A coastal research group works from an open boat and has a small workshop with plain machines. It needs a hovering autonomous underwater vehicle. The vehicle runs a planned survey over the seabed, then stops and holds its depth beside a point of interest. The group's own technicians will build, trim and repair it.

The vehicle must know its speed over the ground and its height, both travelling and hovering. At the surface it must report its position by radio and show a light to every side. Charging and data transfer must not need the hull opened. A damaged propeller unit must be changeable on deck with the dry space closed. Anyone on deck must be able to stop all propellers by hand. If power fails, the vehicle must float up.

The group already owns chargers for 14.8 V lithium packs. It also has an action camera whose dive case hinges on two 3 mm fingers, 15 mm across, with an M5 screw.

| Item | Target or limit |
|---|---|
| Number | 12 a year |
| Working depth | 100 m, sea water, 0 to 30 °C |
| Endurance | 4 h of survey at 1 m/s |
| Overall length | at most 2.1 m |
| Width and height | at most 700 mm each |
| Mass, ready to dive | at most 60 kg |
| Hand lifting | two people, 250 N at each hold |
| Payload | 2 kg, 60 mm across, 85 mm long, looking down |
| Payload mounting | four M4 on a 34 mm square |
| Mounting for the group's other instruments | four M5 on a 44 mm circle, 20 mm pilot, 5 mm dowel |
| Towing from the front | 500 N |
| Knock at the tip of any mast | 150 N sideways |

## Design

**What the brief loads**

At 100 m the sea presses with 1,025 × 9.81 × 100 = 1.0 MPa. On a round hull 200 mm across, that closes the ends with 31 kN. The other cases are thrust, a 250 N lift at each hold, a 500 N tow and a 150 N knock on a mast.

**Design decisions**

1. **Four fixed thrusters travel and hover.** A tail propeller with fins loses because fins give no force at rest. Four level and two upright thrusters would hover, but need two more units, and tunnels for the upright pair would cut the dry space. I set four thrusters in a cross round the middle, all facing along the hull. Differences in thrust pitch and yaw it. To hover it stands on its tail and holds depth with the same propellers. One thruster ahead and its opposite astern give (52 + 40) × 0.255 = 23 N·m. With the centre of gravity an estimated 7 mm low, standing up takes 52 × 9.81 × 0.007 = 3.6 N·m.

2. **Thruster axes lie 255 mm out.** With ducts 97 mm across, the span is 607 mm. It leaves 106 mm between duct and hull for clear inflow and a hand hole.

3. **The hull is 200 mm across.** Its dry part, 1.48 m long, displaces about 47 litres. A 160 mm hull would need 2.3 m for the same volume, over the limit before any end cap. The tubes are 6061-T6 with 6 mm walls. The long-tube rule, which ignores the stiffening rings, gives collapse at 2 × 69,000 / 0.91 × (6/194)³ = 4.5 MPa. A 4 mm wall would give 1.3 MPa, too near the working pressure.

4. **The sea closes the joints.** Each of eight joints has a 35 mm spigot with two 3.5 mm O-rings, squeezed by about 20%. Shoulders carry the 31 kN. The radial screws hold the joints against inner pressure, which a relief valve limits to 1 bar: 2.8 kN over eight M4 is 350 N each, and 2.3 kN over the four M6 at each end of the collar is 580 N each. They sit on the wet side of the seals, so a screw hole cannot leak inward.

5. **A thruster unplugs outside the hull.** The thrusters are bought: 14.8 V, 390 W, 52 N. Each propeller needs 0.47 N·m at 3,500 rpm. The flooded motor is rated at 0.47 and peaks at 0.5 N·m, so it drives directly with no reducer, though full thrust leaves no margin on the continuous rating. Thrust on the acetal bush flange is 52 N / 70 mm² = 0.74 MPa. Two right-hand and two left-hand propellers cancel their torque. The lead ends in a wet-mate plug under a printed ASA arm, and a spare turn lets the arm lift 100 mm.

6. **The arm is also a handhold.** It steadies the vehicle in its lifting slings, and must still bear a pull by hand. A 250 N lift acts 47 mm above the hull, a moment of 12 N·m. Over screw rows about 61 mm apart, that pulls each of two M5 screws with about 100 N.

7. **The ends flood.** Dry domes would need pressure-proof windows. Acetal caps need none, and each has a 76 mm opening. The payload hangs over the front one. In the tail, a Doppler log looks down and aft at 45°, so three of its beams stay within 50° of plumb when the vehicle lies level or stands. Cap bores have 0.5 mm of diametral play on their bosses. Acetal shrinks 0.3 mm more than aluminium over 180 mm and 20 °C.

8. **Two batteries, either of which can carry the peak current.** Each is 14.8 V, 26 Ah and 120 A. Four controllers limited to 28 A draw 112 A, and the boards add under 2 A. The controllers sit on a web in the collar, which passes their heat to the sea.

9. **A magnet key stops all four propellers.** It closes a reed switch through solid metal, so no shaft passes the hull. Pulling it drops the contactor.

10. **One tall mast carries antenna, compass and strobe.** A 150 N knock near its tip gives 150 × 0.217 = 33 N·m at the seal, which needs under 5.5 kN of clamping. The M24 nut, at 40 N·m, gives about 8 kN. At the shoulder, where the mast steps down to 17 mm with a 12 mm bore, bending is 17 MPa before the corner's stress rise. The mast's 36 mm body covers the lower 57 mm of the top duct's bore, seen from ahead, so that thruster's thrust is to be compared with the others' in the tank.

11. **Trim is set from outside.** Lead discs under the caps trim the vehicle to float about 1% light, roughly 5 N. Steel weights inside set the coarse trim.

**Making twelve a year**

- Collar, rings and bulkheads: turned, milled and drilled 6061-T6. Tubes: stock tube with bored ends and milled ports. No castings or moulds pay at this number.
- End caps: turned acetal, with openings milled.
- Arms, mast foot and camera mount: printed ASA. The arm's hollow well and hand hole cost no extra set-up.
- Trays and brackets: laser-cut, bent 5052-H32, 4 mm thick, with threads tapped in the trays.
- Bought: thrusters, batteries, controllers, computer, radio, modem, Doppler log, sensors, connectors, seals and lifting slings.
- Threads and screw seats stay bare, so the screws bond the hull sections to two zinc anodes.

**Putting it together, and getting back in**

1. Clamp the controllers in the collar. Screw thrusters to arms, plug them in and bolt the arms on.
2. Fit the fore and aft rings, then build the control, power and stern racks on them.
3. Lay the harness. Each tube's own leads end at a plug plate at its open end, so a tube slides off with them.
4. Fit masts and key socket, then slide on the mid tube, joint ring, bow rack and outer tubes. Slip one lifting sling over the mid tube before the joint ring goes on, and the other over the aft tube from its open end.
5. Plug in and close the bulkheads. Test under vacuum through the relief valve.
6. Fit key, caps and camera, then trim in a tank.

Service loops let the hull part by 130 mm ahead of the collar, to reach the controllers.

**Check against the brief**

The model below still lacks the drop weight called for here, which holds up its release.

- Number: met; every made piece suits a batch of 12. Whether the workshop can turn 200 mm tube 507 mm long, print and laser-cut is open; otherwise those pieces must be bought in.
- Depth: tubes have a calculated margin of 4.5; the complete hull and bonded mast are to be pressure-tested.
- Temperature: cap play is sufficient at 0 °C; electronics at 30 °C are to be tested.
- Endurance: 2 × 385 Wh / 150 W = 5.1 h. The 150 W is an estimate for about 1.2 m/s, so speed and power are to be tested.
- Length: met, 1,824 mm. Width and height: met, 607 mm and 624 mm.
- Mass: about 52 kg by estimate; to be weighed.
- Lifting: met, with 510 / 4 = 128 N at each hold. By the arms alone, two people would each hold 255 N at rest, slightly over the 250 N target. The arms also lie aft of the hull's middle, so the nose would need steadying, and their hand hole, 54 mm high at its narrowest, takes about three fingers. So two webbing slings take the lift, 310 mm ahead of and behind the estimated centre of gravity, each with two full-hand grips. They are polypropylene, which hardly changes the trim, and the two masts keep them from sliding to the propellers. The slings are to be proof-loaded, and tried for slip on a wet hull. A lift adds 100 N / 14.2 mm² = 7 MPa to an arm screw, against 210 MPa for the softest A4 steel; the printed arm is to be proof-loaded.
- Payload: size met, with room for 66 by 95 mm. It looks down while the vehicle lies level, but sideways while it hovers. Whether that suits the group is still to be asked; if not, it needs a mount outside the hull, because from the nose the upright hull blocks the view down. Both mountings met: a bracket takes the four M4, and the bulkhead behind it offers the M5 flange once the bracket is off. The bow's 17 discs offset 0.85 kg of weight in water. A full 2 kg payload of the brief's size weighs about 2 − 0.25 = 1.75 kg in water, so steel weights must come out too, which means opening the hull.
- Tow: 500 N puts 125 N on each cap screw and 1.3 MPa under the eye's washers; to be proof-loaded.
- Mast knock: clamping is sufficient on the tall mast, and on the short modem mast, which needs about 2 kN and has 6 kN; the bonded tip is to be tested. Before release, the shoulder's 17 MPa and its stress rise must be set against printed ASA's strength between layers, and if need be the corner rounded, or the mast's plastic body turned from solid bar.
- Holding depth: to be tested. It hovers only upright, and turns about its long axis only by differences in propeller torque.
- Speed and height: sensor angles suit both attitudes; to be tested.
- Radio: to be tested afloat. Light on every side: met while level. Behind a lens at the duct's own height, the top duct would shade 2 × atan(48.5/192) = 28° astern. The mast therefore lifts the whole lens above it: the lens starts 304 mm from the hull's axis, and the duct ends at 303.5 mm. Over about atan(16.5/192) = 5° nose down, the duct hides it from astern, so the floating trim has to be worked out.
- Charging and data: met, through one deck connector. It takes 10 A and its diode hides the packs' voltage, so the group must say whether its 14.8 V chargers suit.
- Thruster change with the hull shut: met, eight screws and one plug.
- Hand stop: met, by the key.
- Floating up: met while dry, since 0.6% less density at 30 °C than at 0 °C takes 3 of the 5 N and leaves 2 N even after trimming in the coldest water; missed after a leak. About half a litre of leakage uses up the 5 N, and 0.2 litres the 2 N. Leak probes start a powered ascent at 4 × 52 = 208 N, but with no backup cell a power failure ends it. A drop weight that lets go when power fails must replace some trim steel; its size has to be worked out from the leak it must outweigh.
- Camera: hinge met, with 3.2 mm gaps for the 3 mm fingers in the bow mount; the owners have yet to confirm that the dive case bears 100 m.

design.py (build123d, millimetres) builds the pieces and their assembly, and ends with product, the parts list, where each made piece names the folder of its shop programs. Its other words: bodies: what moves as one, the first standing still; joins: how the copies of a body hold; joints: a tree, each at 0 in the pose drawn; holds_by: the pair that keeps a setting, or hand, or load; cables: drawn only; order: each copy with the way it comes from, and how far; show: about six seconds of the product at work; stands: false if it is held, hung or bolted down; comes_out: pulls right out; in_place: wound, tied or threaded where it sits; yearly: how many are made in a year; spec: the ratings, loads, sizes and flows of such a product; drives: what moves each axis; tools: tool points with their payload; balances: it walks, flies, swims or balances. Part 1 of 3:

FILE: design.py
"""Hovering autonomous underwater vehicle: one dry hull, 200 across, with four ducted thrusters on a collar."""
import math

from build123d import *


# ---- Hull stations: y runs aft from the middle of the collar; heights count from the hull's axis
WORKING_DEPTH = 100  # metres of sea water
HULL_D = 200
HULL_R = HULL_D / 2
COLLAR_END = 87
FORE_LAND = 53
MID_TUBE_L = 286
JOINT_LAND = 12
BOW_TUBE_L = 374
AFT_LAND = 78
AFT_TUBE_L = 507
FLANGE_T = 3
FORE_SEAM_Y = -COLLAR_END - FORE_LAND
JOINT_Y = FORE_SEAM_Y - MID_TUBE_L
BOW_TUBE_Y = JOINT_Y - JOINT_LAND
BOW_Y = BOW_TUBE_Y - BOW_TUBE_L
AFT_SEAM_Y = COLLAR_END + AFT_LAND
STERN_Y = AFT_SEAM_Y + AFT_TUBE_L
EDGE = 0.5
PRISE_W, PRISE_DEPTH = 1.1, 0.8  # groove for the opening tool, one joint land from the seam
AFT_LINES_Y, LINE_W, LINE_DEPTH = 500, 0.5, 0.4
GROOVE_EDGE = 0.3  # breaks both lips of each groove in the skin

# ---- Hull joints: a spigot with two O-rings, and radial screws on its wet side
TUBE_BORE = 188
SEAL_D = 190  # H8/f7
COLLAR_SEAL_D = 172  # H8/f7
SPIGOT_L = 35
SEAL_BORE_L = SPIGOT_L + 1
SPIGOT_PLAY = 0.1
LEAD_L, LEAD_R = 3, 0.8  # 15 degree lead-in
PILOT_L = 12  # wider by the lead-in, so that the O-rings pass the screw holes untouched
CORD = 3.5
HULL_RING, COLLAR_RING = 180, 162  # bores of the O-rings as sold: their grooves stretch them by 2.4 and 2.7%
GROOVE_W, GROOVE_DEPTH = 4.8, 2.8  # for a 3.5 cord, squeezed by 20%
GROOVES = (17.5, 26.5)  # their middles, from the shoulder
SCREW_ROW = 9
HULL_SCREWS = [22.5 + 45 * k for k in range(8)]
DIAGONALS = [45 + 90 * k for k in range(4)]
QUARTERS = [90 * k for k in range(4)]
RING_BORE = 160
NECK_BORE = 144
NECK_L = 8
LIMBER_D, LIMBER_R = 5, 77  # drains the collar to the nearest leak probe
BULKHEAD_BORE = 152
BULKHEAD_T = 14
BOSS_D = 179.5  # leaves the acetal caps room to shrink in cold water
BOW_BOSS_END = 19
STERN_BOSS_END = 43

# ---- The bulkheads' wet faces: places are (radius, angle from the top)
BOW_PORTS = [(58, 45)]  # payload socket
STERN_PORTS = [(58, 18), (58, 342), (58, 310), (58, 50)]  # Doppler log's penetrator, relief valve, depth sensor, water probe
BOW_ANODE, STERN_ANODE, ANODE_D, ANODE_T = (52, 180), (0, 0), 36, 10
BOW_STUDS, STERN_STUDS = [(52, 90), (52, 270)], [(58, 90), (58, 270)]  # a stack of trim discs to each side
TRIM_STUD_L, TRIM_STUD_IN, DISC_D, DISC_T = 60, 8, 40, 4  # a disc weighs 50 g in the water, and a stud takes eleven
DISCS = (9, 8, 7, 7)
PAYLOAD_PCD, PAYLOAD_PILOT_D, PAYLOAD_PILOT_L, PAYLOAD_PIN_L = 44, 20, 2, 6  # payload flange: four M5, a pilot and a dowel hole
BRACKET_W, BRACKET_T, SHELF_END = 56, 4, 33  # both brackets; an instrument sits on four M4, round a hole for its lead
SHELF_HOLES, SHELF_LEAD_D = [(x, y) for x in (-17, 17) for y in (-17, 17)], 10
PAYLOAD_REACH, PAYLOAD_TOP, PAYLOAD_FLANGE_H = 75, 36, 62  # a camera or sonar up to 66 across and 95 long hangs from its bracket, over the nose cap's window
WINDOW_D, WINDOW_DEPTH = 76, 34  # one under each cap, which it also floods
PROBE_D, PROBE_L, PROBE_CELL_D = 14, 32, 8  # inside the tail cap, in the flow from the flood holes to the window
LOG_D, LOG_H, LOG_TAP = 66, 25, 8
LOG_TILT = 45  # the Doppler log looks down and astern: lying level or hovering on its tail, three beams are within 50 degrees of plumb
LOG_HEEL, LOG_FOOT_Z, LOG_FOOT_L, LOG_EAR_W, LOG_EAR_L, LOG_EAR_X = 38, -61, 24, 98, 20, 40  # its bracket

# ---- Threads: pitch, clearance hole, countersink; blind holes as (tapped, drilled) depths
PITCH = {3: 0.5, 4: 0.7, 5: 0.8, 6: 1, 8: 1.25, 10: 1.5, 12: 1.5, 16: 1.5, 24: 1.5}
CLEAR = {3: 3.4, 4: 4.5, 5: 5.5, 6: 6.6, 8: 8.4, 16: 16.5, 24: 24.5}
SINK = {4: 9.6, 5: 11.8}
SINK_HEAD = 2.24  # ISO 10642
POINT = 1 / math.tan(math.radians(59))
HULL_TAP = (8.5, 9.7)
COLLAR_TAP = (9.5, 11)
FLOOR_TAP = (9.3, 10.5)
RACK_TAP = (22, 25)
TIE_TAP = (13, 16)
FOOT_TAP = (9.6, 11)
ANODE_TAP = (7.5, 9)
LEAK_TAP = (7.5, 9)

# ---- Collar
COLLAR_BORE = 168
WEB_Y, WEB_T, WEB_BORE = 10, 10, 84  # carries the speed controllers' heat to the sea
MOTOR_SOCKET_Y = -40
SEAT_R = 99  # height of the spot faces
SMALL_SEAT_D = 20
COLLAR_RECESS_D, COLLAR_SEAT_R = 11, 91  # the M6 heads sit deep, so that their shanks work in shear
DOWEL_Y, DOWEL_D, DOWEL_L, DOWEL_DEPTH = 60, 5, 12, 7

# ---- End caps, which flood
CAP_WALL = 10
CAP_ROW = 7
CAP_L = 150
NOSE_FORM = (12, 160, 62)  # straight skirt, side radius, tip radius
TAIL_FORM = (45, 108, 80)
CAP_ROOM = 122
FLOOD_D, FLOOD_Z, FLOODS = 10, 52, (40, 50, 60)  # over the water probe
NOSE_VENT_D, NOSE_VENT_Z = 4, 21  # lets the air out when it lies level
TIP_VENT_D, TIP_VENT_R = 3, 14  # under the eye: lets the air out when it stands on its tail
TAIL_VENT_D, TAIL_VENT_Z = 8, 46  # one on top and one in the tip
SOCKET_Z = 17  # deck connector, from the end of the aft tube
SOCKET_SEAT_R = 89
EYE_WASHER_D, EYE_WASHER_T = 24, 2
EYE_COLLAR, EYE_OUTER, EYE_INNER, EYE_TURN = 15, 30, 19, -15
EYE_L = 50  # runs right through the lock nut's nylon collar

# ---- Arms
THRUSTER_R = 255
ARM_TOP = 194
ARM_FRONT_Y, ARM_FRONT_R = -36, 29
ARM_REAR_Y, ARM_REAR_R = 66, 15
ARM_ROUND = 13
FOOT_T, FOOT_ROUND, FOOT_BLEND = 6, 2.5, 4
FOOT_FRONT_Y, FOOT_FRONT_R = -41, 45
FOOT_REAR_Y, FOOT_REAR_R = 54, 31
FOOT_SCREWS = [(y, way * angle) for y, angle in ((-14, 18.5), (30, 15)) for way in (1, -1)]
GRIP_Z = 147
GRIP_ROWS = ((0, 3, 52, 54), (10, 1, 55, 57), (20, -8, 64, 68), (30, -30, 78, 82))  # hand hole: x, front, rear, height
WELL_D, WELL_NOSE_D = 40, 26  # room for the motor's plug and the driver
WELL_TOP = 189
PEDESTAL_W = 30
PRINT_PLAY = 0.2
LEAD_HOLE_Y, LEAD_HOLE_D = -45.5, 14  # passes the motor's plug
DRAIN_D, DRAIN_DEPTH = 5, 2  # a hole ahead and a groove to each side flood and vent the well
LOOP_X, LOOP_L, LOOP_BOTTOM, LOOP_TOP = 7, 43, 138, 182  # the motor lead's spare turn in the well
MOTOR_HEX_L, MOTOR_NOSE_L, MOTOR_NOSE_PITCH, MOTOR_PLUG_D, MOTOR_PLUG_L = 7, 8, 1, 13, 22  # wet-mate connector with an M10 x 1 locking sleeve

# ---- Thruster, a bought unit: z runs aft from the duct's mouth, and +y points to the arm
DUCT_Y = -37
DUCT_R, DUCT_REAR_R, DUCT_BORE_R, DUCT_L = 48.5, 46, 39, 44
AXIS_Z = THRUSTER_R + DUCT_R
PAD_R, PAD_W, PAD_Z, PAD_CIRCLE = 50, 26, 22, 19
PAD_TAP = 6  # four M3 on a 19 circle, the usual thruster mount
POD_R = 20
BASE_FRONT, BASE_REAR = -8, 6
BASE_WEB = (-3, 1)
BASE_ROOM_R = 17.5
STRUT_T = 3
LUG_R, LUG_IN_R, LUG_W, LUG_FRONT, LUG_REAR, LUG_SCREW_Z = 43.5, 39.5, 8, 2, 13, 7
LUG_SEAT_R = 45.8
THRUSTER_PLAY = 0.2
CONE_SCREW_R, CONE_SEAT_Z = 13.5, -14
NOSE_CONE_TIP = -36
TAIL_CONE_Z, TAIL_CONE_TIP = 30, 66
VANE_T, VANE_R = 2, 41.5
PROP_R, PROP_PITCH, PROP_BLADES, BLADE_Z, BLADE_EDGE = 38, 88, 3, 21.5, 0.6  # the pitch gives just over 50 N at 3500 rpm and 0.47 N m
BLADE_ROWS = ((16, 20, 3.2), (24, 27, 2.7), (32, 33, 2.3), (40, 38, 1.9))  # radius, chord, thickness
TUBE_D, STATOR_SEAT_D, STATOR_Z, TUBE_END = 12.5, 10, 8, 21
STATOR_D, STACK_Z, STACK_L, TEETH = 26, 9.5, 10, 9
PIGTAIL_R, PIGTAIL_D, PIGTAIL_HOLE_D, LEAD_Z = 11, 6, 6.6, -11.5
ROTOR_D, ROTOR_BORE, ROTOR_Z, MAGNETS, MAGNET_BORE = 35, 31, 7, 12, 26.8
BUSH_D, BUSH_L, BUSH_FLANGE, BUSH_T = 7, 5, 11, 1
END_PLAY = 0.1
HUB_Z, HUB_STEP, HUB_END = TUBE_END + BUSH_T + END_PLAY, 25, 27
HUB_SCREW_R, HUB_VENT_D = 10, 4
PROP_END = 29
SHAFT_D, SHAFT_PLAY, SHAFT_FRONT, SHAFT_END = 5, 0.08, -16, HUB_END
SHAFT_R = (SHAFT_D - SHAFT_PLAY) / 2
WASHER_Z = BASE_FRONT - BUSH_T - END_PLAY - 1
STOP_D, STOP_L = 13, 5  # shaft collar
STOP_Z = WASHER_Z - STOP_L / 2
NECK_D, NECK_W = 4.4, 3.15  # groove under the set screw

# ---- Masts and side port: a threaded stem on a bonded seal, with a nut on a spot face inside the tube
SEAL_T, MAST_SEAL_T, SEAL_LIP = 1.5, 2, 0.15  # the lip stands proud by this share of the ring's thickness
BONDED = {10: (10.7, 12.61, 16, SEAL_T), 12: (12.7, 14.61, 18, SEAL_T), 16: (16.7, 19.33, 24, SEAL_T), 24: (24.7, 27.33, 32, MAST_SEAL_T)}  # bore of the lip, bore of the ring, outside, thickness
FITTING_Z = SEAT_R + SEAL_T
NUT_SEAT_R = 94.2
PORTS = {16: (SEAT_R, 24.5, 26), 24: (FITTING_Z - MAST_SEAL_T, 33, 37)}  # by thread: height and diameter of the seal's seat, diameter of the nut's
PORT_NUTS = {16: (24, 21), 24: (35, 30)}  # diameter, flats
PORT_STEM, PORT_SHANK, PORT_NUT_L, PORT_NUT_HEX = 24, 4, 17, 8  # the M16 nuts are tightened to 20 N m, and press with 6 kN
MAST_Y, MAST_D, MAST_SHOULDER, MAST_TIP_D, MAST_TOP = -229, 36, 273, 17, 320  # lifts the whole strobe lens above the top duct
MAST_FOOT_W, MAST_FOOT_L, MAST_FOOT_T = 52, 84, 4
MAST_THREAD = 24  # tightened to 40 N m, it presses with 8 kN; 150 N at the tip would lift a seal that had under 4.4 kN
MAST_FLATS, MAST_FOOT_PLAY = 32, 0.1  # the flats take a spanner, and clock the mast in its foot
MAST_BORE, MAST_ROOF, ANTENNA_D, ANTENNA_L = 30, 6, 12, 46
STUB_BORE, STUB_BODY, STUB_SPIGOT = 9, 16, 16
POST_Y, POST_W, POST_L, POST_SLOT_W, POST_SLOT_DEPTH = 9, 14, 80, 3, 6  # holds the compass square to the flats, high above the steel and the battery current
POST_T = 2.8
COMPASS_W, COMPASS_L, COMPASS_T, COMPASS_POCKET, COMPASS_Z = 10, 25, 3, 1, 65
MAST_LEADS = {"antenna": ((1.5, -1), 3), "strobe": ((-2, -1), 2), "compass": ((-0.5, 2.2), 2.5), "lamp": ((-0.4, -3.2), 1.5)}  # place and diameter
LAMP_R = 12  # status lamp on the mast's shoulder
STROBE_LENS_H, STROBE_LENS_ROUND = 16, 2  # the top of the mast's tip, clear all round
STROBE_SEAT_D, STROBE_SEAT_L, STROBE_ROOM, STROBE_WAY_D = 12, 5, 13, 3
SONAR_Y, SONAR_D, SONAR_TOP = 213, 25, 175
KEY_Y, KEY_ANGLE, KEY_HEAD_D, KEY_HEAD_T = -258, 270, 32, 4
KEY_D, KEY_T, KEY_SHOULDER, KEY_WAIST_D, KEY_WAIST_L = 16, 7, 1, 9, 4  # two fingers or a cord pull it out
KEY_BORE, KEY_BORE_L, KEY_STEM_D, KEY_STEM_L = 9, 16.5, 8.8, 16
KEY_RING, KEY_CORD, KEY_RING_Z, KEY_GROOVE_W, KEY_GROOVE_D = 6, 1.5, -3.5, 2, 6.5  # an O-ring, squeezed by 17%, holds it in
KEY_VENT_D, KEY_VENT_Z, KEY_EYE_D = 2, -7, 2.5
PIN_HOLE_D, PIN_HOLE_R, PIN_HOLE_DEPTH = 2.5, 13, 1.2  # for a pin spanner
MAGNET_D, MAGNET_T, MAGNET_COVER, REED_D, REED_L = 5, 3, 0.5, 8, 9.5  # epoxy covers the magnet
GLUE = 0.1

# ---- Action camera: finger hinge with an M5 screw
CAMERA_Y, CAMERA_TILT = -795, 14
MOUNT_D, MOUNT_TOP, HINGE_Z = 44, 110, 119
FINGER_T, FINGER_PITCH, FINGER_D = 3, 6.2, 15
NUT_BOSS = 5
THUMB_SCREW_L = 20
CASE_W, CASE_H, CASE_BACK, CASE_FRONT, CASE_Z = 74, 54, -24, 6, 11
CASE_WALL, DOOR_T = 5, 6  # for the working depth
LENS_X, LENS_Z, LENS_W, LENS_L = -20, 45, 33, 16

# ---- Lifting slings: a belt round the hull, with a buckle on top and a grip to each side
BALANCE_Y, SLING_REACH = -50, 310  # the estimated centre of gravity, and how far each sling lies from it
SLING_W, SLING_T, BUCKLE_W, BUCKLE_T = 50, 3, 30, 8
SLING_GRIP_R, SLING_GRIP_SEAT, SLING_GRIP_W, SLING_GRIP_T, SLING_GRIP_ANGLE = 62, 92, 30, 4, 60  # room for a whole hand, 115 by 47

# ---- Racks: a tray and four tie rods between two rings, four times
DECK_Z = -45
TRAY_L, TRAY_W, TRAY_T, TAB_H = 190, 140, 4, 23
TAB_X, TAB_Z = 50, 15
RACK_D, RACK_T, UPPER_WINDOW_R, LOWER_WINDOW_R, BAR_TOP, BAR_BOTTOM = 187, 10, 50, 78, -20, -50
RACK_LEAD = 2  # leads the tube over the ring
RACK_DRAIN_R = 5  # lets a leak run along the tube's floor to its probe
NOTCHES, NOTCH_R = {0: 40, 90: 30, 270: 30}, 58  # widths by angle: they pass the nuts of masts and key socket, and the bends of their leads
TIE_FLATS, TIE_STUD_L, TIE_STUD_OUT = 12, 40, 10
RACK_SCREW_R = 86
RACK_L = TRAY_L + 2 * RACK_T
CONTROL_Y = FORE_SEAM_Y - SPIGOT_L - RACK_L / 2
BOW_RACK_Y = BOW_TUBE_Y - SPIGOT_L - RACK_L / 2
POWER_Y = AFT_SEAM_Y + SPIGOT_L + RACK_L / 2
STERN_RACK_Y = POWER_Y + RACK_L
RACKS = (BOW_RACK_Y, CONTROL_Y, POWER_Y, STERN_RACK_Y)
RAIL_L, RAIL_W, RAIL_T, RAIL_PITCH, RAIL_HOLES = 176, 35, 8, 30, 6
RAIL_SCREWS = [(0, -60), (0, 60)]
WEIGHT_W, WEIGHT_L, WEIGHT_T, WEIGHT_RECESS_D, WEIGHT_RECESS = 60, 58, 30, 11, 7
WEIGHTS = [rack + RAIL_PITCH * k for rack, holes in zip(RACKS, ((0, 2), (), (), (0,))) for k in holes]  # with the discs: level and 1% light in sea water
BATTERY_W, BATTERY_L, BATTERY_H, PLUG_X, PLUG_Z, PLUG_L = 100, 156, 72, 10, 56, 8
PAD_T, PAD_SQUEEZED, PAD_CORNER = 5, 3.5, 5
STRAP_T, STRAP_W, STRAP_Y, STRAP_X, STRAP_END = 2, 20, 45, 62, 69
STRAP_PLAY = 0.5
STRAP_IN = BATTERY_W / 2 + STRAP_PLAY
STRAP_RECESS = 2
STRAP_TOP = PAD_SQUEEZED + BATTERY_H - STRAP_RECESS
STRAP_SCREWS = [(x, y) for y in (-STRAP_Y, STRAP_Y) for x in (-STRAP_X, STRAP_X)]

# ---- Boards and electric units, placed from the middle of their trays
BOARD_W, BOARD_L, BOARD_T, BOARD_CORNER, BOARD_HOLE_D = 84, 56, 1.6, 3, 3.2
BOARD_HOLES = [(x, y) for x in (-38, 38) for y in (-24, 24)]
STANDOFF_L, STANDOFF_AF, STANDOFF_STUD = 10, 5.5, 6
COMPUTER_AT, AUTOPILOT_AT, POWER_BOARD_AT = -57, 3, 58
PLUG_ROW = 22
AUTOPILOT_PLUGS = {"thruster 1": (-28, PLUG_ROW), "thruster 2": (-19, PLUG_ROW), "thruster 3": (-10, PLUG_ROW), "thruster 4": (-1, PLUG_ROW),
                   "link": (12.5, PLUG_ROW), "strobe": (27, PLUG_ROW), "computer": (26, -PLUG_ROW), "lamp": (13, -PLUG_ROW), "probe": (1, -PLUG_ROW),
                   "depth": (-14, -PLUG_ROW), "aft leak": (-27, -PLUG_ROW), "compass": (37, -3), "fore leak": (-36, -10)}
POWER_PLUGS = {"feed": (26, -PLUG_ROW), "coil": (13, -PLUG_ROW), "key": (2, -PLUG_ROW), "link": (-12, -PLUG_ROW), "computer": (-26, -PLUG_ROW),
               "log": (26, PLUG_ROW), "deck": (37, -10)}
PANEL_W, PANEL_H, PANEL_T, PANEL_CORNER, PANEL_Z = 96, 54, 4, 4, -22  # a plug plate at the open end of each tube, where all that the tube and its bulkhead carry is unplugged
PANEL_HOLES = [(x, z) for x in (-34, 34) for z in (-26, -44)]
COUPLER_PITCH, COUPLER_Z, COUPLER_THREAD, COUPLER_STEM, COUPLER_L = 19, -6, 1, 6, 20  # M12 x 1
COUPLERS = [{"payload": 1}, {"key": -2, "strobe": -1, "bow": 0, "antenna": 1, "compass": 2}, {"log": -2, "depth": -1, "sonar": 0, "probe": 1, "deck": 2}]  # places, counted to port
LEAK_W, LEAK_L, LEAK_Z = 36, 24, -79
LEAK_CUP_Z = -58  # the probe on the floor of the stern bulkhead's cup
LEAK_HOLES, LEAK_PLUGS = [(-13, -5), (13, -5)], {"in": (-5, 6), "on": (5, 6)}  # a second socket passes the line on to the next probe
LEAK_RELIEF_D, LEAK_RELIEF = 8, 2  # room in a bulkhead for the sockets' pins
UNIT_LUG_T = 4
RADIO_AT, MODEM_AT, MODULE_SIZE, MODULE_LUGS = (38, 60), (-38, 60), (44, 30, 18), [(0, -21), (0, 21)]
FUSES_AT, FUSES_SIZE, FUSES_LUGS = (0, -60), (100, 44, 26), [(-56, 0), (56, 0)]
FUSE_WAYS, FUSE_WAY_Y = (-33, -11, 11, 33), -15
FUSES_STUDS = {"plus": (22, 14), "bow": (-24, 14), "stern": (-42, 14), "board": (0, 14)}
CONTACTOR_AT, CONTACTOR_D, CONTACTOR_H, CONTACTOR_LUGS = (40, -3), 40, 44, [(0, -25), (0, 25)]
CONTACTOR_STUDS = {"in": (-10, 0), "out": (10, 0), "coil": (0, 12)}
MAIN_FUSE_AT, MAIN_FUSE_SIZE, MAIN_FUSE_LUGS = (-40, -3), (50, 38, 20), [(0, -25), (0, 25)]
MAIN_FUSE_STUDS = {"bow": (8, 11), "stern": (-8, 11), "out": (18, -11), "board": (-2, -11), "charge": (-16, -11)}
MAIN_FUSE_TAPS = [(-2, -2), (-16, -2)]  # blade fuses ahead of the board and charge studs
CHARGE_AT, CHARGE_SIZE = (56, 58), (24, 30, 14)
CHARGE_STUDS = {"in": (-6, 7), "present": (6, 7), "plus": (-6, -6), "minus": (6, -6)}
STUD_H = 8
HEAVY_D = 7.5  # silicone cable, 16 mm2
ESC_R, ESC_W, ESC_L, ESC_T, ESC_PAD_T = 64, 44, 28, 8.5, 2
ESC_SEAT = STANDOFF_L - ESC_T  # the clamp squeezes the pad by a quarter
CLAMP_R, CLAMP_W, CLAMP_T = 66, 10, 4  # comes out through the fore ring

UP, DOWN = (Align.CENTER, Align.CENTER, Align.MIN), (Align.CENTER, Align.CENTER, Align.MAX)
FLIP = Rot(180, 0, 0)


def around(z, r, angle):
    """A place on a round piece, facing outward; the angle counts from its top, +y."""
    return Rot(0, 0, angle) * Pos(0, r, z) * Rot(-90, 0, 0)


def circle(r, angles, z=0):
    """Places on an end face."""
    return [Rot(0, 0, angle) * Pos(0, r, z) for angle in angles]


def polar(places, z=0):
    """Places on an end face, each with its own radius."""
    return [circle(r, [angle], z)[0] for r, angle in places]


def section(*corners, plane=Plane.XZ):
    """A closed outline; a corner with a third number is reached by an arc of that radius, clockwise if positive."""
    with BuildSketch(plane) as sketch:
        with BuildLine():
            for start, end in zip(corners, corners[1:] + corners[:1]):
                RadiusArc(start[:2], end[:2], end[2]) if len(end) > 2 else Line(start[:2], end)
        make_face()
    return sketch.sketch


def drop(front_y, front_r, rear_y, rear_r, z):
    """A streamlined outline: two circles and their tangents."""
    lean = math.asin((front_r - rear_r) / (rear_y - front_y))
    with BuildSketch(Plane.XY.offset(z)) as sketch:
        for y, r in ((front_y, front_r), (rear_y, rear_r)):
            with Locations((0, y)):
                Circle(r)
        side = [(r * math.cos(lean), y + r * math.sin(lean)) for y, r in ((front_y, front_r), (rear_y, rear_r))]
        Polygon(*side, *[(-x, y) for x, y in side[::-1]], align=None)
    return sketch.sketch


def drilled(d, depth):
    """A blind hole that ends in the drill's point."""
    add(Solid.revolve(section((0, 0), (0, -depth - d / 2 * POINT), (d / 2, -depth), (d / 2, 0)).face(), 360, Axis.Z), mode=Mode.SUBTRACT)


def tapped(size, depths, pitch=None):
    drilled(core(size, pitch), depths[1])
    Cylinder(size / 2, depths[0], align=DOWN, mode=Mode.SUBTRACT)


def core(size, pitch=None):
    return round(size - (pitch or PITCH[size]) + 0.001, 1)


def countersunk(size, depth):
    CounterSinkHole(CLEAR[size] / 2, SINK[size] / 2, depth, 90)


def sunk(size):
    """How far a countersunk head lies under the face."""
    return (SINK[size] - SINK_HEAD * size) / 2


def spigot(bore, shoulder, way):
    """Outline of a spigot, from its shoulder to its end."""
    r = (bore - SPIGOT_PLAY) / 2
    return [(r + LEAD_R, shoulder), (r + LEAD_R, shoulder + way * (PILOT_L - EDGE)), (r, shoulder + way * (PILOT_L + EDGE)), (r, shoulder + way * (SPIGOT_L - LEAD_L)),
            (r - LEAD_R, shoulder + way * SPIGOT_L)]


def seal_bore(bore, inner, mouth, way):
    """Outline of a seal bore, from its mouth inward."""
    pilot = bore / 2 + LEAD_R
    return [(pilot + EDGE, mouth), (pilot, mouth + way * EDGE), (pilot, mouth + way * PILOT_L), (bore / 2, mouth + way * (PILOT_L + LEAD_L)),
            (bore / 2, mouth + way * SEAL_BORE_L), (inner / 2, mouth + way * (SEAL_BORE_L + bore - inner))]


def groove(z, width, root_r):
    revolve(section((root_r, z - width / 2), (HULL_R + 1, z - width / 2), (HULL_R + 1, z + width / 2), (root_r, z + width / 2)), mode=Mode.SUBTRACT)


def skin_groove(z, width, depth):
    """A groove that hands pass over: both lips are chamfered."""
    flank = [(HULL_R - depth, width / 2), (HULL_R - GROOVE_EDGE, width / 2), (HULL_R + 1, width / 2 + GROOVE_EDGE + 1)]
    revolve(section(*[(r, z - half) for r, half in flank], *[(r, z + half) for r, half in flank[::-1]]), mode=Mode.SUBTRACT)


def spigot_screws(bore, shoulder, way):
    return [around(shoulder + way * SCREW_ROW, (bore - SPIGOT_PLAY) / 2 + LEAD_R, a) for a in (DIAGONALS if bore == COLLAR_SEAL_D else HULL_SCREWS)]


def spigot_thread(bore):
    return (6, COLLAR_TAP) if bore == COLLAR_SEAL_D else (4, HULL_TAP)


def finish_spigot(bore, shoulder, way):
    """The two O-ring grooves and the blind screw holes."""
    for at in GROOVES:
        groove(shoulder + way * at, GROOVE_W, bore / 2 - GROOVE_DEPTH)
    with Locations(*spigot_screws(bore, shoulder, way)):
        tapped(*spigot_thread(bore))


def port(place, d, seat_d, depth):
    """A spot face with a hole or thread through the wall."""
    with Locations(place):
        Cylinder(seat_d / 2, 3, align=UP, mode=Mode.SUBTRACT)
        Hole(d / 2, depth)


# ---------------------------------------------------------------- hull
COLLAR_SCREWS = [around(way * (COLLAR_END - SCREW_ROW), HULL_R, a) for way in (-1, 1) for a in DIAGONALS]
COLLAR_FEET = [around(y, HULL_R, quarter + angle) for quarter in QUARTERS for y, angle in FOOT_SCREWS]


def collar_bore(way):
    face = WEB_Y if way < 0 else WEB_Y + WEB_T
    return [*seal_bore(COLLAR_SEAL_D, COLLAR_BORE, way * COLLAR_END, -way), (COLLAR_BORE / 2, face), (WEB_BORE / 2 + 1, face), (WEB_BORE / 2, face - way)]


def rim(z, way):
    """The broken edge between an end face and the hull's skin."""
    return [(HULL_R - EDGE, z), (HULL_R, z + way * EDGE)]


def make_collar():
    with BuildPart() as collar:
        revolve(section(*rim(-COLLAR_END, 1), *rim(COLLAR_END, -1)[::-1], *collar_bore(1), *collar_bore(-1)[::-1]))
        with Locations(*COLLAR_SCREWS):
            CounterBoreHole(CLEAR[6] / 2, COLLAR_RECESS_D / 2, HULL_R - COLLAR_SEAT_R, 16)
            CounterSinkHole(COLLAR_RECESS_D / 2, COLLAR_RECESS_D / 2 + EDGE, HULL_R - COLLAR_SEAT_R, 90)
        with Locations(*COLLAR_FEET):
            tapped(5, FOOT_TAP)
        for quarter in QUARTERS:
            port(around(MOTOR_SOCKET_Y, SEAT_R, quarter), 10, SMALL_SEAT_D, 18)
            with Locations(around(DOWEL_Y, HULL_R, quarter)):
                Hole(DOWEL_D / 2, DOWEL_DEPTH)
                drilled(DOWEL_D - 0.2, DOWEL_DEPTH + 1)
        with Locations(*circle(CLAMP_R, QUARTERS, WEB_Y)):
            Hole(3 / 2, WEB_T + 1)
    return collar.part


def ring_bore(land, inboard):
    """Outline of a hull ring's bore, from its outboard end."""
    end = land + SPIGOT_L
    mouth = [(RING_BORE / 2 + 1, end), (RING_BORE / 2, end - 1)]
    if inboard == SEAL_D:
        return [*mouth, (RING_BORE / 2, 1 - SPIGOT_L), (RING_BORE / 2 + 1, -SPIGOT_L)]
    step = (RING_BORE - NECK_BORE) / 2
    return [*mouth, (RING_BORE / 2, NECK_L + step), (NECK_BORE / 2, NECK_L), (NECK_BORE / 2, 1 - SPIGOT_L), (NECK_BORE / 2 + 1, -SPIGOT_L)]


LIMBER, LIMBER_L = Pos(0, -LIMBER_R, -SPIGOT_L) * FLIP, SPIGOT_L + NECK_L + (RING_BORE - NECK_BORE) / 2


def hull_ring(land, inboard):
    with BuildPart() as ring:
        revolve(section(*spigot(inboard, 0, -1)[::-1], *rim(0, 1), *rim(land, -1)[::-1], *spigot(SEAL_D, land, 1), *ring_bore(land, inboard)))
        finish_spigot(inboard, 0, -1)
        finish_spigot(SEAL_D, land, 1)
        if land > JOINT_LAND:
            skin_groove(land - JOINT_LAND, PRISE_W, PRISE_DEPTH)
        with Locations(*circle(RACK_SCREW_R, DIAGONALS, land + SPIGOT_L)):
            tapped(5, RACK_TAP)
        if inboard == COLLAR_SEAL_D:
            with Locations(LIMBER):
                Hole(LIMBER_D / 2, LIMBER_L)
    return ring.part


def make_fore_ring():
    return hull_ring(FORE_LAND, COLLAR_SEAL_D)


def make_aft_ring():
    return hull_ring(AFT_LAND, COLLAR_SEAL_D)


def make_joint_ring():
    return hull_ring(JOINT_LAND, SEAL_D)


MID_PORTS = [(FORE_SEAM_Y - MAST_Y, 0, MAST_THREAD), (FORE_SEAM_Y - KEY_Y, 360 - KEY_ANGLE, 16)]
AFT_PORTS = [(SONAR_Y - AFT_SEAM_Y, 0, 16)]
AFT_LINES = [AFT_LINES_Y - AFT_SEAM_Y + k * JOINT_LAND for k in (0, 1)]


def tube_screws(length):
    return [around(z, HULL_R, a) for z in (SCREW_ROW, length - SCREW_ROW) for a in HULL_SCREWS]


def hull_tube(length, ports=(), lines=()):
    with BuildPart() as tube:
        revolve(section(*rim(0, 1), *rim(length, -1)[::-1], *seal_bore(SEAL_D, TUBE_BORE, length, -1), *seal_bore(SEAL_D, TUBE_BORE, 0, 1)[::-1]))
        for z in lines:
            skin_groove(z, LINE_W, LINE_DEPTH)
        with Locations(*tube_screws(length)):
            countersunk(4, 7)
        for z, angle, size in ports:
            seat_r, seat_d, nut_seat_d = PORTS[size]
            port(around(z, seat_r, angle), CLEAR[size], seat_d, 8)
            with Locations(around(z, NUT_SEAT_R, angle)):
                Cylinder(nut_seat_d / 2, 3, align=DOWN, mode=Mode.SUBTRACT)
    return tube.part


def make_mid_tube():
    return hull_tube(MID_TUBE_L, MID_PORTS)


def make_bow_tube():
    return hull_tube(BOW_TUBE_L)


def make_aft_tube():
    return hull_tube(AFT_TUBE_L, AFT_PORTS, AFT_LINES)


BOW_FLOOR = BULKHEAD_T - SPIGOT_L
STERN_FLOOR = STERN_BOSS_END - BULKHEAD_T
BOSS_SCREWS = [around(FLANGE_T + CAP_ROW, BOSS_D / 2, a) for a in DIAGONALS]
BOW_LEAK, STERN_LEAK = [Pos(0, y, z) * Rot(0, 180, 0) for y, z in ((LEAK_Z, -SPIGOT_L), (LEAK_CUP_Z, STERN_FLOOR))]  # a leak probe lies low on each dry face


def boss(end):
    """Outline of the boss that carries an end cap, from the flange outward."""
    return [(BOSS_D / 2, FLANGE_T), (BOSS_D / 2, end - 1), (BOSS_D / 2 - 1, end)]


def cup(mouth, floor):
    """Outline of a bulkhead's hollow, from its mouth to its floor."""
    way, r = math.copysign(1, floor - mouth), BULKHEAD_BORE / 2
    return [(r + 1, mouth), (r, mouth + way), (r, floor - way * 3), (r - 3, floor, 3 * -way), (0, floor)]


def bulkhead(end, hollow, face, ports, studs, anode, probe):
    with BuildPart() as head:
        revolve(section((0, -SPIGOT_L), *spigot(SEAL_D, 0, -1)[::-1], *rim(0, 1), *rim(FLANGE_T, -1)[::-1], *boss(end), (0, end)))
        revolve(section((0, hollow[0][1]), *hollow), mode=Mode.SUBTRACT)
        finish_spigot(SEAL_D, 0, -1)
        with Locations(*BOSS_SCREWS):
            tapped(4, HULL_TAP)
        with Locations(*polar(ports, face)):
            Hole(10 / 2, BULKHEAD_T + 1)
        with Locations(*polar(studs, face)):
            tapped(5, FLOOR_TAP)
        with Locations(*polar([anode], face)):
            tapped(4, ANODE_TAP)
        with Locations(probe):
            with Locations(*LEAK_HOLES):
                tapped(3, LEAK_TAP)
            with Locations(*LEAK_PLUGS.values()):
                drilled(LEAK_RELIEF_D, LEAK_RELIEF)
    return head.part


PAYLOAD_SCREWS = circle(PAYLOAD_PCD / 2, DIAGONALS, BOW_FLOOR)
PAYLOAD_PIN = Pos(0, PAYLOAD_PCD / 2, BOW_FLOOR)
PAYLOAD_HOLES = [(at.position.X, PAYLOAD_TOP - at.position.Y) for at in PAYLOAD_SCREWS]  # in the bracket's flange, counted from its top
LOG_BEND = 180 - LOG_TILT
LOG_FOOT = Pos(0, LOG_HEEL, 2 * BRACKET_T) * Rot(LOG_BEND, 0, 0) * Pos(0, 0, -2 * BRACKET_T)  # the underside of the log bracket's foot, where its bend ends
LOG_EAR_HOLES = [(x, LOG_FOOT_L - LOG_EAR_L / 2) for x in (-LOG_EAR_X, LOG_EAR_X)]
LOG_SEAT = Pos(0, LOG_FOOT_Z, STERN_BOSS_END)
LOG_SCREWS = [LOG_SEAT * Pos(*at) for at in LOG_EAR_HOLES]


def make_bow_bulkhead():
    with BuildPart() as head:
        add(bulkhead(BOW_BOSS_END, cup(BOW_BOSS_END, BOW_FLOOR), BOW_FLOOR, BOW_PORTS, BOW_STUDS, BOW_ANODE, BOW_LEAK))
        with Locations(*PAYLOAD_SCREWS):
            tapped(5, FLOOR_TAP)
        with Locations((0, 0, BOW_FLOOR)):
            Hole(PAYLOAD_PILOT_D / 2, PAYLOAD_PILOT_L)
        with Locations(PAYLOAD_PIN):
            drilled(DOWEL_D, PAYLOAD_PIN_L)
    return head.part


def make_stern_bulkhead():
    with BuildPart() as head:
        add(bulkhead(STERN_BOSS_END, cup(-SPIGOT_L, STERN_FLOOR), STERN_BOSS_END, STERN_PORTS, STERN_STUDS, STERN_ANODE, STERN_LEAK))
        with Locations(*LOG_SCREWS):
            tapped(5, FLOOR_TAP)
        port(around(SOCKET_Z, SOCKET_SEAT_R, 0), 12, SMALL_SEAT_D, 16)
    return head.part


def shelf_holes():
    """An instrument's four screws and its lead."""
    with Locations(*SHELF_HOLES):
        Hole(CLEAR[4] / 2, BRACKET_T + 1)
    Hole(SHELF_LEAD_D / 2, BRACKET_T + 1)


def make_payload_bracket():
    t, heel, height = BRACKET_T, PAYLOAD_REACH, PAYLOAD_FLANGE_H
    with BuildPart() as bracket:
        extrude(section((-SHELF_END, 0), (heel - 2 * t, 0), (heel, 2 * t, -2 * t), (heel, height), (heel - t, height), (heel - t, 2 * t), (heel - 2 * t, t, t), (-SHELF_END, t),
                        plane=Plane.YZ), BRACKET_W / 2, both=True)
        shelf_holes()
        with Locations(*[Pos(x, heel, z) * Rot(90, 0, 0) for x, z in PAYLOAD_HOLES]):
            Hole(CLEAR[5] / 2, t + 1)
    return bracket.part


def make_log_bracket():
    t = BRACKET_T
    outer, toe, top, inner = [tuple((LOG_FOOT * Pos(0, y, z)).position)[1:] for y, z in ((0, 0), (LOG_FOOT_L, 0), (LOG_FOOT_L, t), (0, t))]
    with BuildPart() as bracket:
        extrude(section((-SHELF_END, 0), (LOG_HEEL, 0), (*outer, -2 * t), toe, top, inner, (LOG_HEEL, t, t), (-SHELF_END, t), plane=Plane.YZ), BRACKET_W / 2, both=True)
        shelf_holes()
        with Locations(LOG_FOOT):
            with Locations((0, LOG_FOOT_L)):  # ears, whose screws are reached past the log
                Box(LOG_EAR_W, LOG_EAR_L, t, align=(Align.CENTER, Align.MAX, Align.MIN))
            with Locations(*LOG_EAR_HOLES):
                Hole(CLEAR[5] / 2, t + 1)
    return bracket.part


def dome(form):
    """Two tangent arcs, from a cap's skirt to its tip."""
    skirt, side_r, tip_r = form
    rise = math.sqrt((side_r - tip_r) ** 2 - (side_r - HULL_R) ** 2)
    share = side_r / (side_r - tip_r)
    knee = (HULL_R - side_r + (side_r - HULL_R) * share, skirt + rise * share, -side_r)
    return [(HULL_R, skirt), knee, (math.sqrt(tip_r ** 2 - (CAP_L - skirt - rise) ** 2), CAP_L, -tip_r)]


def cap_room(form):
    """Outline of a cap's hollow, from its mouth to its floor."""
    skirt, side_r, _ = form
    bore, r = HULL_R - CAP_WALL, side_r - CAP_WALL
    return [(bore + 1, 0), (bore, 1), (bore, skirt), (bore - r + math.sqrt(r ** 2 - (CAP_ROOM - skirt) ** 2), CAP_ROOM, -r), (0, CAP_ROOM)]


CAP_SCREWS = [around(CAP_ROW, HULL_R, a) for a in DIAGONALS]
CAP_FLOODS = [around(FLOOD_Z, HULL_R, a) for a in FLOODS]
NOSE_WINDOW = around(BOW_FLOOR + PAYLOAD_REACH - FLANGE_T, HULL_R, 180)
TAIL_WINDOW = Pos(0, 0, -FLANGE_T) * LOG_SEAT * LOG_FOOT.inverse() * FLIP * Pos(0, 0, 2 * LOG_H)
NOSE_VENT, TIP_VENT, TAIL_VENT = around(NOSE_VENT_Z, HULL_R, 0), Pos(0, -TIP_VENT_R, CAP_L), around(TAIL_VENT_Z, HULL_R, 0)


def end_cap(form):
    with BuildPart() as cap:
        revolve(section((0, 0), *rim(0, 1), *dome(form), (0, CAP_L)))
        revolve(section((0, 0), *cap_room(form)), mode=Mode.SUBTRACT)
        with Locations(*CAP_SCREWS):
            countersunk(4, CAP_WALL + 2)
    return cap.part


def make_nose_cap():
    with BuildPart() as cap:
        add(end_cap(NOSE_FORM))
        with Locations((0, 0, CAP_L)):
            Hole(CLEAR[8] / 2, CAP_L - CAP_ROOM + 1)
        with Locations(NOSE_VENT):
            Hole(NOSE_VENT_D / 2, CAP_WALL + 2)
        with Locations(TIP_VENT):
            Hole(TIP_VENT_D / 2, CAP_L - CAP_ROOM + 1)
        with Locations(NOSE_WINDOW):
            Hole(WINDOW_D / 2, WINDOW_DEPTH)
    return cap.part


def make_tail_cap():
    with BuildPart() as cap:
        add(end_cap(TAIL_FORM))
        with BuildSketch(Plane.XZ.offset(-HULL_R)):  # open notch: the cap comes off past the deck socket
            SlotCenterPoint((0, 0), (0, SOCKET_Z - FLANGE_T), SMALL_SEAT_D)
        extrude(amount=CAP_WALL + 2, mode=Mode.SUBTRACT)
        with Locations(*CAP_FLOODS):
            Hole(FLOOD_D / 2, CAP_WALL + 3)
        with Locations(TAIL_VENT, (0, 0, CAP_L)):
            Hole(TAIL_VENT_D / 2, CAP_L - CAP_ROOM + 1)
        with Locations(TAIL_WINDOW):
            Hole(WINDOW_D / 2, WINDOW_DEPTH)
    return cap.part


# ---------------------------------------------------------------- arms and thrusters
PAD_Y = DUCT_Y + PAD_Z
PAD_TOP = THRUSTER_R - PAD_R
PAD_HOLES = [(PAD_CIRCLE / 2 * math.sin(math.radians(a)), PAD_CIRCLE / 2 * math.cos(math.radians(a))) for a in DIAGONALS]
ARM_SCREWS = [Rot(0, angle, 0) * Pos(0, y, HULL_R + FOOT_T) for y, angle in FOOT_SCREWS]


def saddle(r):
    """The hull's skin at that radius, to cut a foot with."""
    return Solid.make_cylinder(r, 400, Plane((0, 200, 0), (0, 0, -1), (0, -1, 0)))


def make_arm():
    with BuildPart() as foot:
        extrude(drop(FOOT_FRONT_Y, FOOT_FRONT_R, FOOT_REAR_Y, FOOT_REAR_R, HULL_R - 20), 30)
        add(saddle(HULL_R + FOOT_T), mode=Mode.INTERSECT)
        fillet(foot.faces().sort_by(Axis.Z)[-1].edges(), FOOT_ROUND)
        add(saddle(HULL_R), mode=Mode.SUBTRACT)
        chamfer(foot.faces().sort_by(SortBy.AREA)[-1].edges(), 1)  # blunt edge on the hull
    with BuildPart() as hand_hole:
        for x, front, rear, height in [(-x, *row) for x, *row in GRIP_ROWS[:0:-1]] + list(GRIP_ROWS):
            with BuildSketch(Plane.YZ.offset(x)):
                with Locations(((front + rear) / 2, GRIP_Z)):
                    RectangleRounded(rear - front, height, 0.42 * min(rear - front, height))
        loft()
    with BuildPart() as arm:
        extrude(drop(ARM_FRONT_Y, ARM_FRONT_R, ARM_REAR_Y, ARM_REAR_R, HULL_R - 10), ARM_TOP - HULL_R + 10)
        fillet(arm.edges().group_by(Axis.Z)[-1], ARM_ROUND)
        add(hand_hole.part, mode=Mode.SUBTRACT)
        with BuildSketch(Plane.XY.offset(ARM_TOP - 6)):  # pedestal under the duct
            with Locations((0, PAD_Y)):
                RectangleRounded(PEDESTAL_W, PEDESTAL_W + 4, 9)
        extrude(amount=PAD_TOP - ARM_TOP + 6, taper=6)
        add(foot.part)
        fillet([e for e in arm.edges(Select.NEW) if abs(math.hypot(e.center().X, e.center().Z) - HULL_R - FOOT_T) < 0.01], FOOT_BLEND)
        add(saddle(HULL_R), mode=Mode.SUBTRACT)
        extrude(drop(ARM_FRONT_Y, WELL_D / 2, PAD_Y, WELL_NOSE_D / 2, HULL_R - 10), WELL_TOP - HULL_R + 10, mode=Mode.SUBTRACT)
        with Locations((0, PAD_Y, PAD_TOP)):
            with Locations(*PAD_HOLES):
                Hole(CLEAR[3] / 2, 20)
        with Locations((0, LEAD_HOLE_Y, ARM_TOP)):
            Hole(LEAD_HOLE_D / 2, 10)
        with Locations(Pos(0, ARM_FRONT_Y, HULL_R) * Rot(90, 0, 0)):
            Cylinder(DRAIN_D / 2, 2 * FOOT_FRONT_R, align=UP, mode=Mode.SUBTRACT)
        with Locations(Pos(0, ARM_FRONT_Y) * Rot(90, 0, 0)):
            Cylinder(HULL_R + DRAIN_DEPTH, DRAIN_D, mode=Mode.SUBTRACT)
        with Locations(*ARM_SCREWS):
            countersunk(5, FOOT_T + 1)
        with Locations((0, DOWEL_Y, HULL_R)):
            Hole(DOWEL_D / 2 + PRINT_PLAY, DOWEL_L - DOWEL_DEPTH + 1)
    return arm.part


def make_duct():
    with BuildPart() as duct:
        revolve(section((45, 0, -20), (DUCT_R - 1, 0), (DUCT_R, 1), (DUCT_R, LUG_REAR), (DUCT_REAR_R, 21), (DUCT_REAR_R, DUCT_L - 1), (DUCT_REAR_R - 1, DUCT_L),
                        (43.5, DUCT_L), (DUCT_BORE_R, TAIL_CONE_Z + 1, -21), (DUCT_BORE_R, LUG_REAR + 1)))
        with BuildSketch(Plane.XZ.offset(-PAD_R)):  # mounting pad
            with Locations((0, PAD_Z)):
                RectangleRounded(PAD_W, PAD_W, 8)
            Rectangle(PAD_W / 2, PAD_Z, align=(Align.CENTER, Align.MIN))
        extrude(amount=PAD_R - 44.8)
        with Locations(around(PAD_Z, PAD_R, 0)):
            with Locations(*PAD_HOLES):
                Hole(3 / 2, PAD_TAP)
        with Locations(*circle(LUG_R, QUARTERS)):  # pockets for the base's lugs
            Box(LUG_W + 2 * THRUSTER_PLAY, 8, LUG_REAR, align=(Align.CENTER, Align.MAX, Align.MIN), mode=Mode.SUBTRACT)
        with Locations(*[around(LUG_SCREW_Z, LUG_SEAT_R, a) for a in QUARTERS]):
            Hole(3.2 / 2, 5)
            Cylinder(6.2 / 2, 6, align=UP, mode=Mode.SUBTRACT)
        with Locations(*circle(VANE_R + THRUSTER_PLAY, DIAGONALS, TAIL_CONE_Z)):  # slots for the tail cone's vanes
            Box(VANE_T + 2 * THRUSTER_PLAY, 5, DUCT_L, align=(Align.CENTER, Align.MAX, Align.MIN), mode=Mode.SUBTRACT)
    return duct.part


CONE_SCREWS = circle(CONE_SCREW_R, (90, 270))

def make_motor_base():
    with BuildPart() as strut:
        extrude(section((POD_R - 1, BASE_FRONT), (POD_R + 0.5, BASE_FRONT), (LUG_IN_R + 1, LUG_FRONT), (LUG_IN_R + 1, LUG_REAR - 2), (POD_R + 0.5, BASE_REAR),
                        (POD_R - 1, BASE_REAR), plane=Plane.YZ), STRUT_T / 2, both=True)
        with Locations((0, LUG_IN_R, LUG_FRONT)):
            Box(LUG_W, LUG_R - LUG_IN_R, LUG_REAR - LUG_FRONT, align=(Align.CENTER, Align.MIN, Align.MIN))
        with Locations(around(LUG_SCREW_Z, LUG_R - 1, 0)):
            Cylinder(3, 8, align=DOWN)
    with BuildPart() as base:
        revolve(section((BUSH_D / 2 + 0.3, BASE_FRONT), (TUBE_D / 2, BASE_FRONT), (TUBE_D / 2, BASE_WEB[0]), (BASE_ROOM_R, BASE_WEB[0]), (BASE_ROOM_R, BASE_FRONT),
                        (POD_R, BASE_FRONT), (POD_R, BASE_REAR), (BASE_ROOM_R, BASE_REAR), (BASE_ROOM_R, BASE_WEB[1]), (TUBE_D / 2, BASE_WEB[1]),
                        (TUBE_D / 2, STATOR_Z), (STATOR_SEAT_D / 2, STATOR_Z), (STATOR_SEAT_D / 2, TUBE_END), (BUSH_D / 2 + 0.3, TUBE_END),
                        (BUSH_D / 2, TUBE_END - 0.3), (BUSH_D / 2, BASE_FRONT + 0.3)))
        with PolarLocations(0, 4):
            add(strut.part)
        with Locations(*[around(LUG_SCREW_Z, LUG_R, a) for a in QUARTERS]):
            Hole(2.9 / 2, 8)
        with Locations(*[Pos(0, 0, BASE_FRONT) * at for at in CONE_SCREWS]):
            Cylinder(4.5, BASE_WEB[0] - BASE_FRONT, align=UP)
            Hole(3 / 2, PAD_TAP)
        with Locations((0, PIGTAIL_R, 0)):
            Hole(PIGTAIL_HOLE_D / 2, 5)
    return base.part


def make_nose_cone():
    with BuildPart() as cone:
        revolve(section((0, NOSE_CONE_TIP), (5, NOSE_CONE_TIP + 2, -8), (POD_R, BASE_FRONT - 2, -27), (POD_R, BASE_FRONT), (9, BASE_FRONT), (9, SHAFT_FRONT - 1), (0, SHAFT_FRONT - 10)))
        with BuildSketch(Plane.XZ):  # way out for the lead
            with Locations((0, BASE_FRONT)):
                SlotOverall(4 * (BASE_FRONT - LEAD_Z) + 3, 7, rotation=90)
        extrude(amount=-POD_R - 1, mode=Mode.SUBTRACT)
        with Locations(*[Pos(0, 0, CONE_SEAT_Z) * at for at in CONE_SCREWS]):
            Hole(CLEAR[3] / 2, 10)
            Cylinder(6.2 / 2, 20, align=DOWN, mode=Mode.SUBTRACT)
    return cone.part


def make_tail_cone():
    with BuildPart() as cone:
        revolve(section((BASE_ROOM_R, TAIL_CONE_Z), (POD_R, TAIL_CONE_Z), (POD_R, TAIL_CONE_Z + 5), (3, TAIL_CONE_TIP - 1, -40), (0, TAIL_CONE_TIP, -5),
                        (0, TAIL_CONE_Z + 27), (BASE_ROOM_R, TAIL_CONE_Z + 6)))
        vane = section((BASE_ROOM_R + 0.5, TAIL_CONE_Z), (VANE_R, TAIL_CONE_Z), (VANE_R, DUCT_L - 3), (BASE_ROOM_R - 2, DUCT_L - 1), plane=Plane.YZ)
        for angle in DIAGONALS:
            extrude(vane.rotate(Axis.Z, angle), VANE_T / 2, both=True)
    return cone.part


HUB_SCREWS = circle(HUB_SCREW_R, (90, 270))
HUB_VENTS = circle(HUB_SCREW_R, (0, 180))


def blade_section(r, chord, thick):
    """A lens with blunt edges, which works both ways, set at the pitch angle of that radius."""
    c, edge = chord / 2, BLADE_EDGE / 2
    camber = (c ** 2 + (thick / 2 - edge) ** 2) / (thick - BLADE_EDGE)
    slope = math.degrees(math.atan(PROP_PITCH / (2 * math.pi * r)))
    return section((-c, edge), (c, edge, camber), (c, -edge), (-c, -edge, camber), plane=Plane((r, 0, BLADE_Z), (0, 1, 0), (1, 0, 0)).rotated((-slope, 0, 0)))


def make_left_propeller():
    with BuildPart() as blade:
        loft([blade_section(*row) for row in BLADE_ROWS])
        Cylinder(PROP_R, 2 * DUCT_L, mode=Mode.INTERSECT)
    with BuildPart() as prop:
        with Locations((0, 0, ROTOR_Z)):
            Cylinder(POD_R, PROP_END - ROTOR_Z, align=UP)
        with PolarLocations(0, PROP_BLADES):
            add(blade.part)
        with Locations((0, 0, HUB_END)):
            Cylinder(ROTOR_D / 2 + THRUSTER_PLAY, HUB_END, align=DOWN, mode=Mode.SUBTRACT)
        with Locations(*HUB_SCREWS):
            Hole(CLEAR[3] / 2, DUCT_L)
        with Locations(*HUB_VENTS):
            Hole(HUB_VENT_D / 2, DUCT_L)
        Hole(SHAFT_D / 2 + 1, DUCT_L)
    return prop.part


def make_right_propeller():
    with BuildPart() as prop:
        mirror(make_left_propeller(), Plane.XZ)
    return prop.part


HUB_OUTLINE = [(ROTOR_BORE / 2 - EDGE, HUB_Z), (ROTOR_BORE / 2, HUB_Z + EDGE), (ROTOR_BORE / 2, HUB_STEP), (ROTOR_D / 2, HUB_STEP), (ROTOR_D / 2, HUB_END)]


def make_rotor_hub():
    with BuildPart() as hub:
        revolve(section((SHAFT_R, HUB_Z), *HUB_OUTLINE, (SHAFT_R, HUB_END)))
        with Locations(*HUB_SCREWS):
            Hole(3 / 2, DUCT_L)
        with Locations(*HUB_VENTS):
            Hole(HUB_VENT_D / 2, DUCT_L)
    return hub.part


def make_shaft():
    with BuildPart() as shaft:
        revolve(section((0, SHAFT_FRONT), (SHAFT_R - 0.3, SHAFT_FRONT), (SHAFT_R, SHAFT_FRONT + 0.3), (SHAFT_R, SHAFT_END - 0.3), (SHAFT_R - 0.3, SHAFT_END), (0, SHAFT_END)))
        groove(STOP_Z, NECK_W, NECK_D / 2)
    return shaft.part


def make_shaft_collar():
    with BuildPart() as stop:
        Cylinder(STOP_D / 2, STOP_L)
        chamfer(stop.edges().group_by(Axis.Z)[-1], 0.3)
        Hole(SHAFT_D / 2)
        with Locations(around(0, STOP_D / 2, 180)):
            Hole(3 / 2, STOP_D / 2 - 1)
    return stop.part


def make_stator():
    with BuildPart() as stator:
        with BuildSketch(Plane.XY.offset(STACK_Z)):  # laminations
            Circle(STATOR_D / 2)
            Circle(STATOR_D / 2 - 1.2, mode=Mode.SUBTRACT)
            with PolarLocations(STATOR_D / 2, TEETH, 180 / TEETH):
                Rectangle(4, 1.6, mode=Mode.SUBTRACT)
            with PolarLocations(9.2, TEETH):
                Rectangle(6, 2.4)
        extrude(amount=STACK_L)
        with Locations((0, 0, STATOR_Z)):
            Cylinder(7, STACK_Z + STACK_L - STATOR_Z, align=UP)
            with PolarLocations(9.2, TEETH):  # windings
                Box(4.6, 4.6, TUBE_END - STATOR_Z, align=UP)
        with Locations((0, PIGTAIL_R, STACK_Z - 0.7)):  # potted leads, which also key it to the base
            Cylinder(PIGTAIL_D / 2, STACK_Z - 0.7 - LEAD_Z + 3, align=DOWN)
        Hole(STATOR_SEAT_D / 2)
    return stator.part


def make_magnet_ring():
    with BuildPart() as rotor:
        revolve(section((ROTOR_BORE / 2, ROTOR_Z), (ROTOR_D / 2, ROTOR_Z), (ROTOR_D / 2, HUB_STEP), (ROTOR_BORE / 2 + EDGE, HUB_STEP), (ROTOR_BORE / 2, HUB_STEP - EDGE)))
        with Locations((0, 0, STACK_Z)):
            with PolarLocations(MAGNET_BORE / 2, MAGNETS):
                Box(2.4, 5.5, STACK_L, align=(Align.MIN, Align.CENTER, Align.MIN))
    return rotor.part


def make_bush():
    with BuildPart() as bush:
        revolve(section((SHAFT_D / 2, BUSH_T - BUSH_L), (BUSH_D / 2 - 0.3, BUSH_T - BUSH_L), (BUSH_D / 2, BUSH_T - BUSH_L + EDGE), (BUSH_D / 2, 0), (BUSH_FLANGE / 2, 0),
                        (BUSH_FLANGE / 2, BUSH_T), (SHAFT_D / 2 + 0.3, BUSH_T), (SHAFT_D / 2, BUSH_T - 0.3)))
    return bush.part


# ---------------------------------------------------------------- masts, side port, camera
RADOME_Z = FITTING_Z + STUB_BODY
RADOME_L, RADOME_SHOULDER = MAST_TOP - STROBE_LENS_H - RADOME_Z, MAST_SHOULDER - RADOME_Z
RADOME_TOP = RADOME_L + STROBE_SEAT_L
ANTENNA_TOP = RADOME_L - 3


def stem(length, d=16):
    """Outline of a threaded stem, from its tip to the shoulder at z = 0."""
    return [(d / 2 - 1, -length), (d / 2, 1 - length), (d / 2, 0)]


STUB_OUTLINE = [*stem(PORT_STEM, MAST_THREAD), (MAST_D / 2, 0)]
STUB_TOP = STUB_BODY + STUB_SPIGOT
STUB_SPIGOT_OUTLINE = [(MAST_BORE / 2 - GLUE - 1, STUB_TOP), (MAST_BORE / 2 - GLUE, STUB_TOP - 1), (MAST_BORE / 2 - GLUE, STUB_TOP - STUB_SPIGOT), (MAST_D / 2, STUB_TOP - STUB_SPIGOT)]


def make_mast_stub():
    with BuildPart() as stub:
        revolve(section((STUB_BORE / 2, -PORT_STEM), *STUB_OUTLINE, *STUB_SPIGOT_OUTLINE[::-1], (STUB_BORE / 2, STUB_TOP)))
        with Locations(*circle(MAST_FLATS / 2, (0, 180))):
            Box(MAST_D, MAST_D, STUB_BODY, align=(Align.CENTER, Align.MIN, Align.MIN), mode=Mode.SUBTRACT)
        with BuildSketch(Plane.XY.offset(STUB_TOP)):  # seat of the compass post
            with Locations((0, POST_Y)):
                SlotCenterToCenter(POST_W, POST_SLOT_W)
        extrude(amount=-POST_SLOT_DEPTH, mode=Mode.SUBTRACT)
    return stub.part


def make_compass_post():
    with BuildPart() as post:
        Box(POST_W, POST_T, POST_L, align=UP)
        with Locations((0, -POST_T / 2, COMPASS_Z)):
            Box(COMPASS_W + 2 * GLUE, 2 * COMPASS_POCKET, COMPASS_L + 2 * GLUE, mode=Mode.SUBTRACT)
    return post.part


def make_compass():
    with BuildPart() as compass:
        Box(COMPASS_W, COMPASS_T, COMPASS_L, align=(Align.CENTER, Align.MAX, Align.CENTER))
    return compass.part


RADOME_OUTLINE = [(STROBE_SEAT_D / 2 - EDGE, RADOME_TOP), (STROBE_SEAT_D / 2, RADOME_TOP - EDGE), (STROBE_SEAT_D / 2, RADOME_L), (MAST_TIP_D / 2, RADOME_L),
                  (MAST_TIP_D / 2, RADOME_SHOULDER), (MAST_D / 2 - 1, RADOME_SHOULDER), (MAST_D / 2, RADOME_SHOULDER - 1)]
STROBE_LENS_OUTLINE = [(MAST_TIP_D / 2 - STROBE_LENS_ROUND, STROBE_LENS_H), (MAST_TIP_D / 2, STROBE_LENS_H - STROBE_LENS_ROUND, STROBE_LENS_ROUND)]
STROBE_LENS_BORE = [(STROBE_SEAT_D / 2 + GLUE + EDGE, 0), (STROBE_SEAT_D / 2 + GLUE, EDGE), (STROBE_SEAT_D / 2 + GLUE, STROBE_ROOM)]
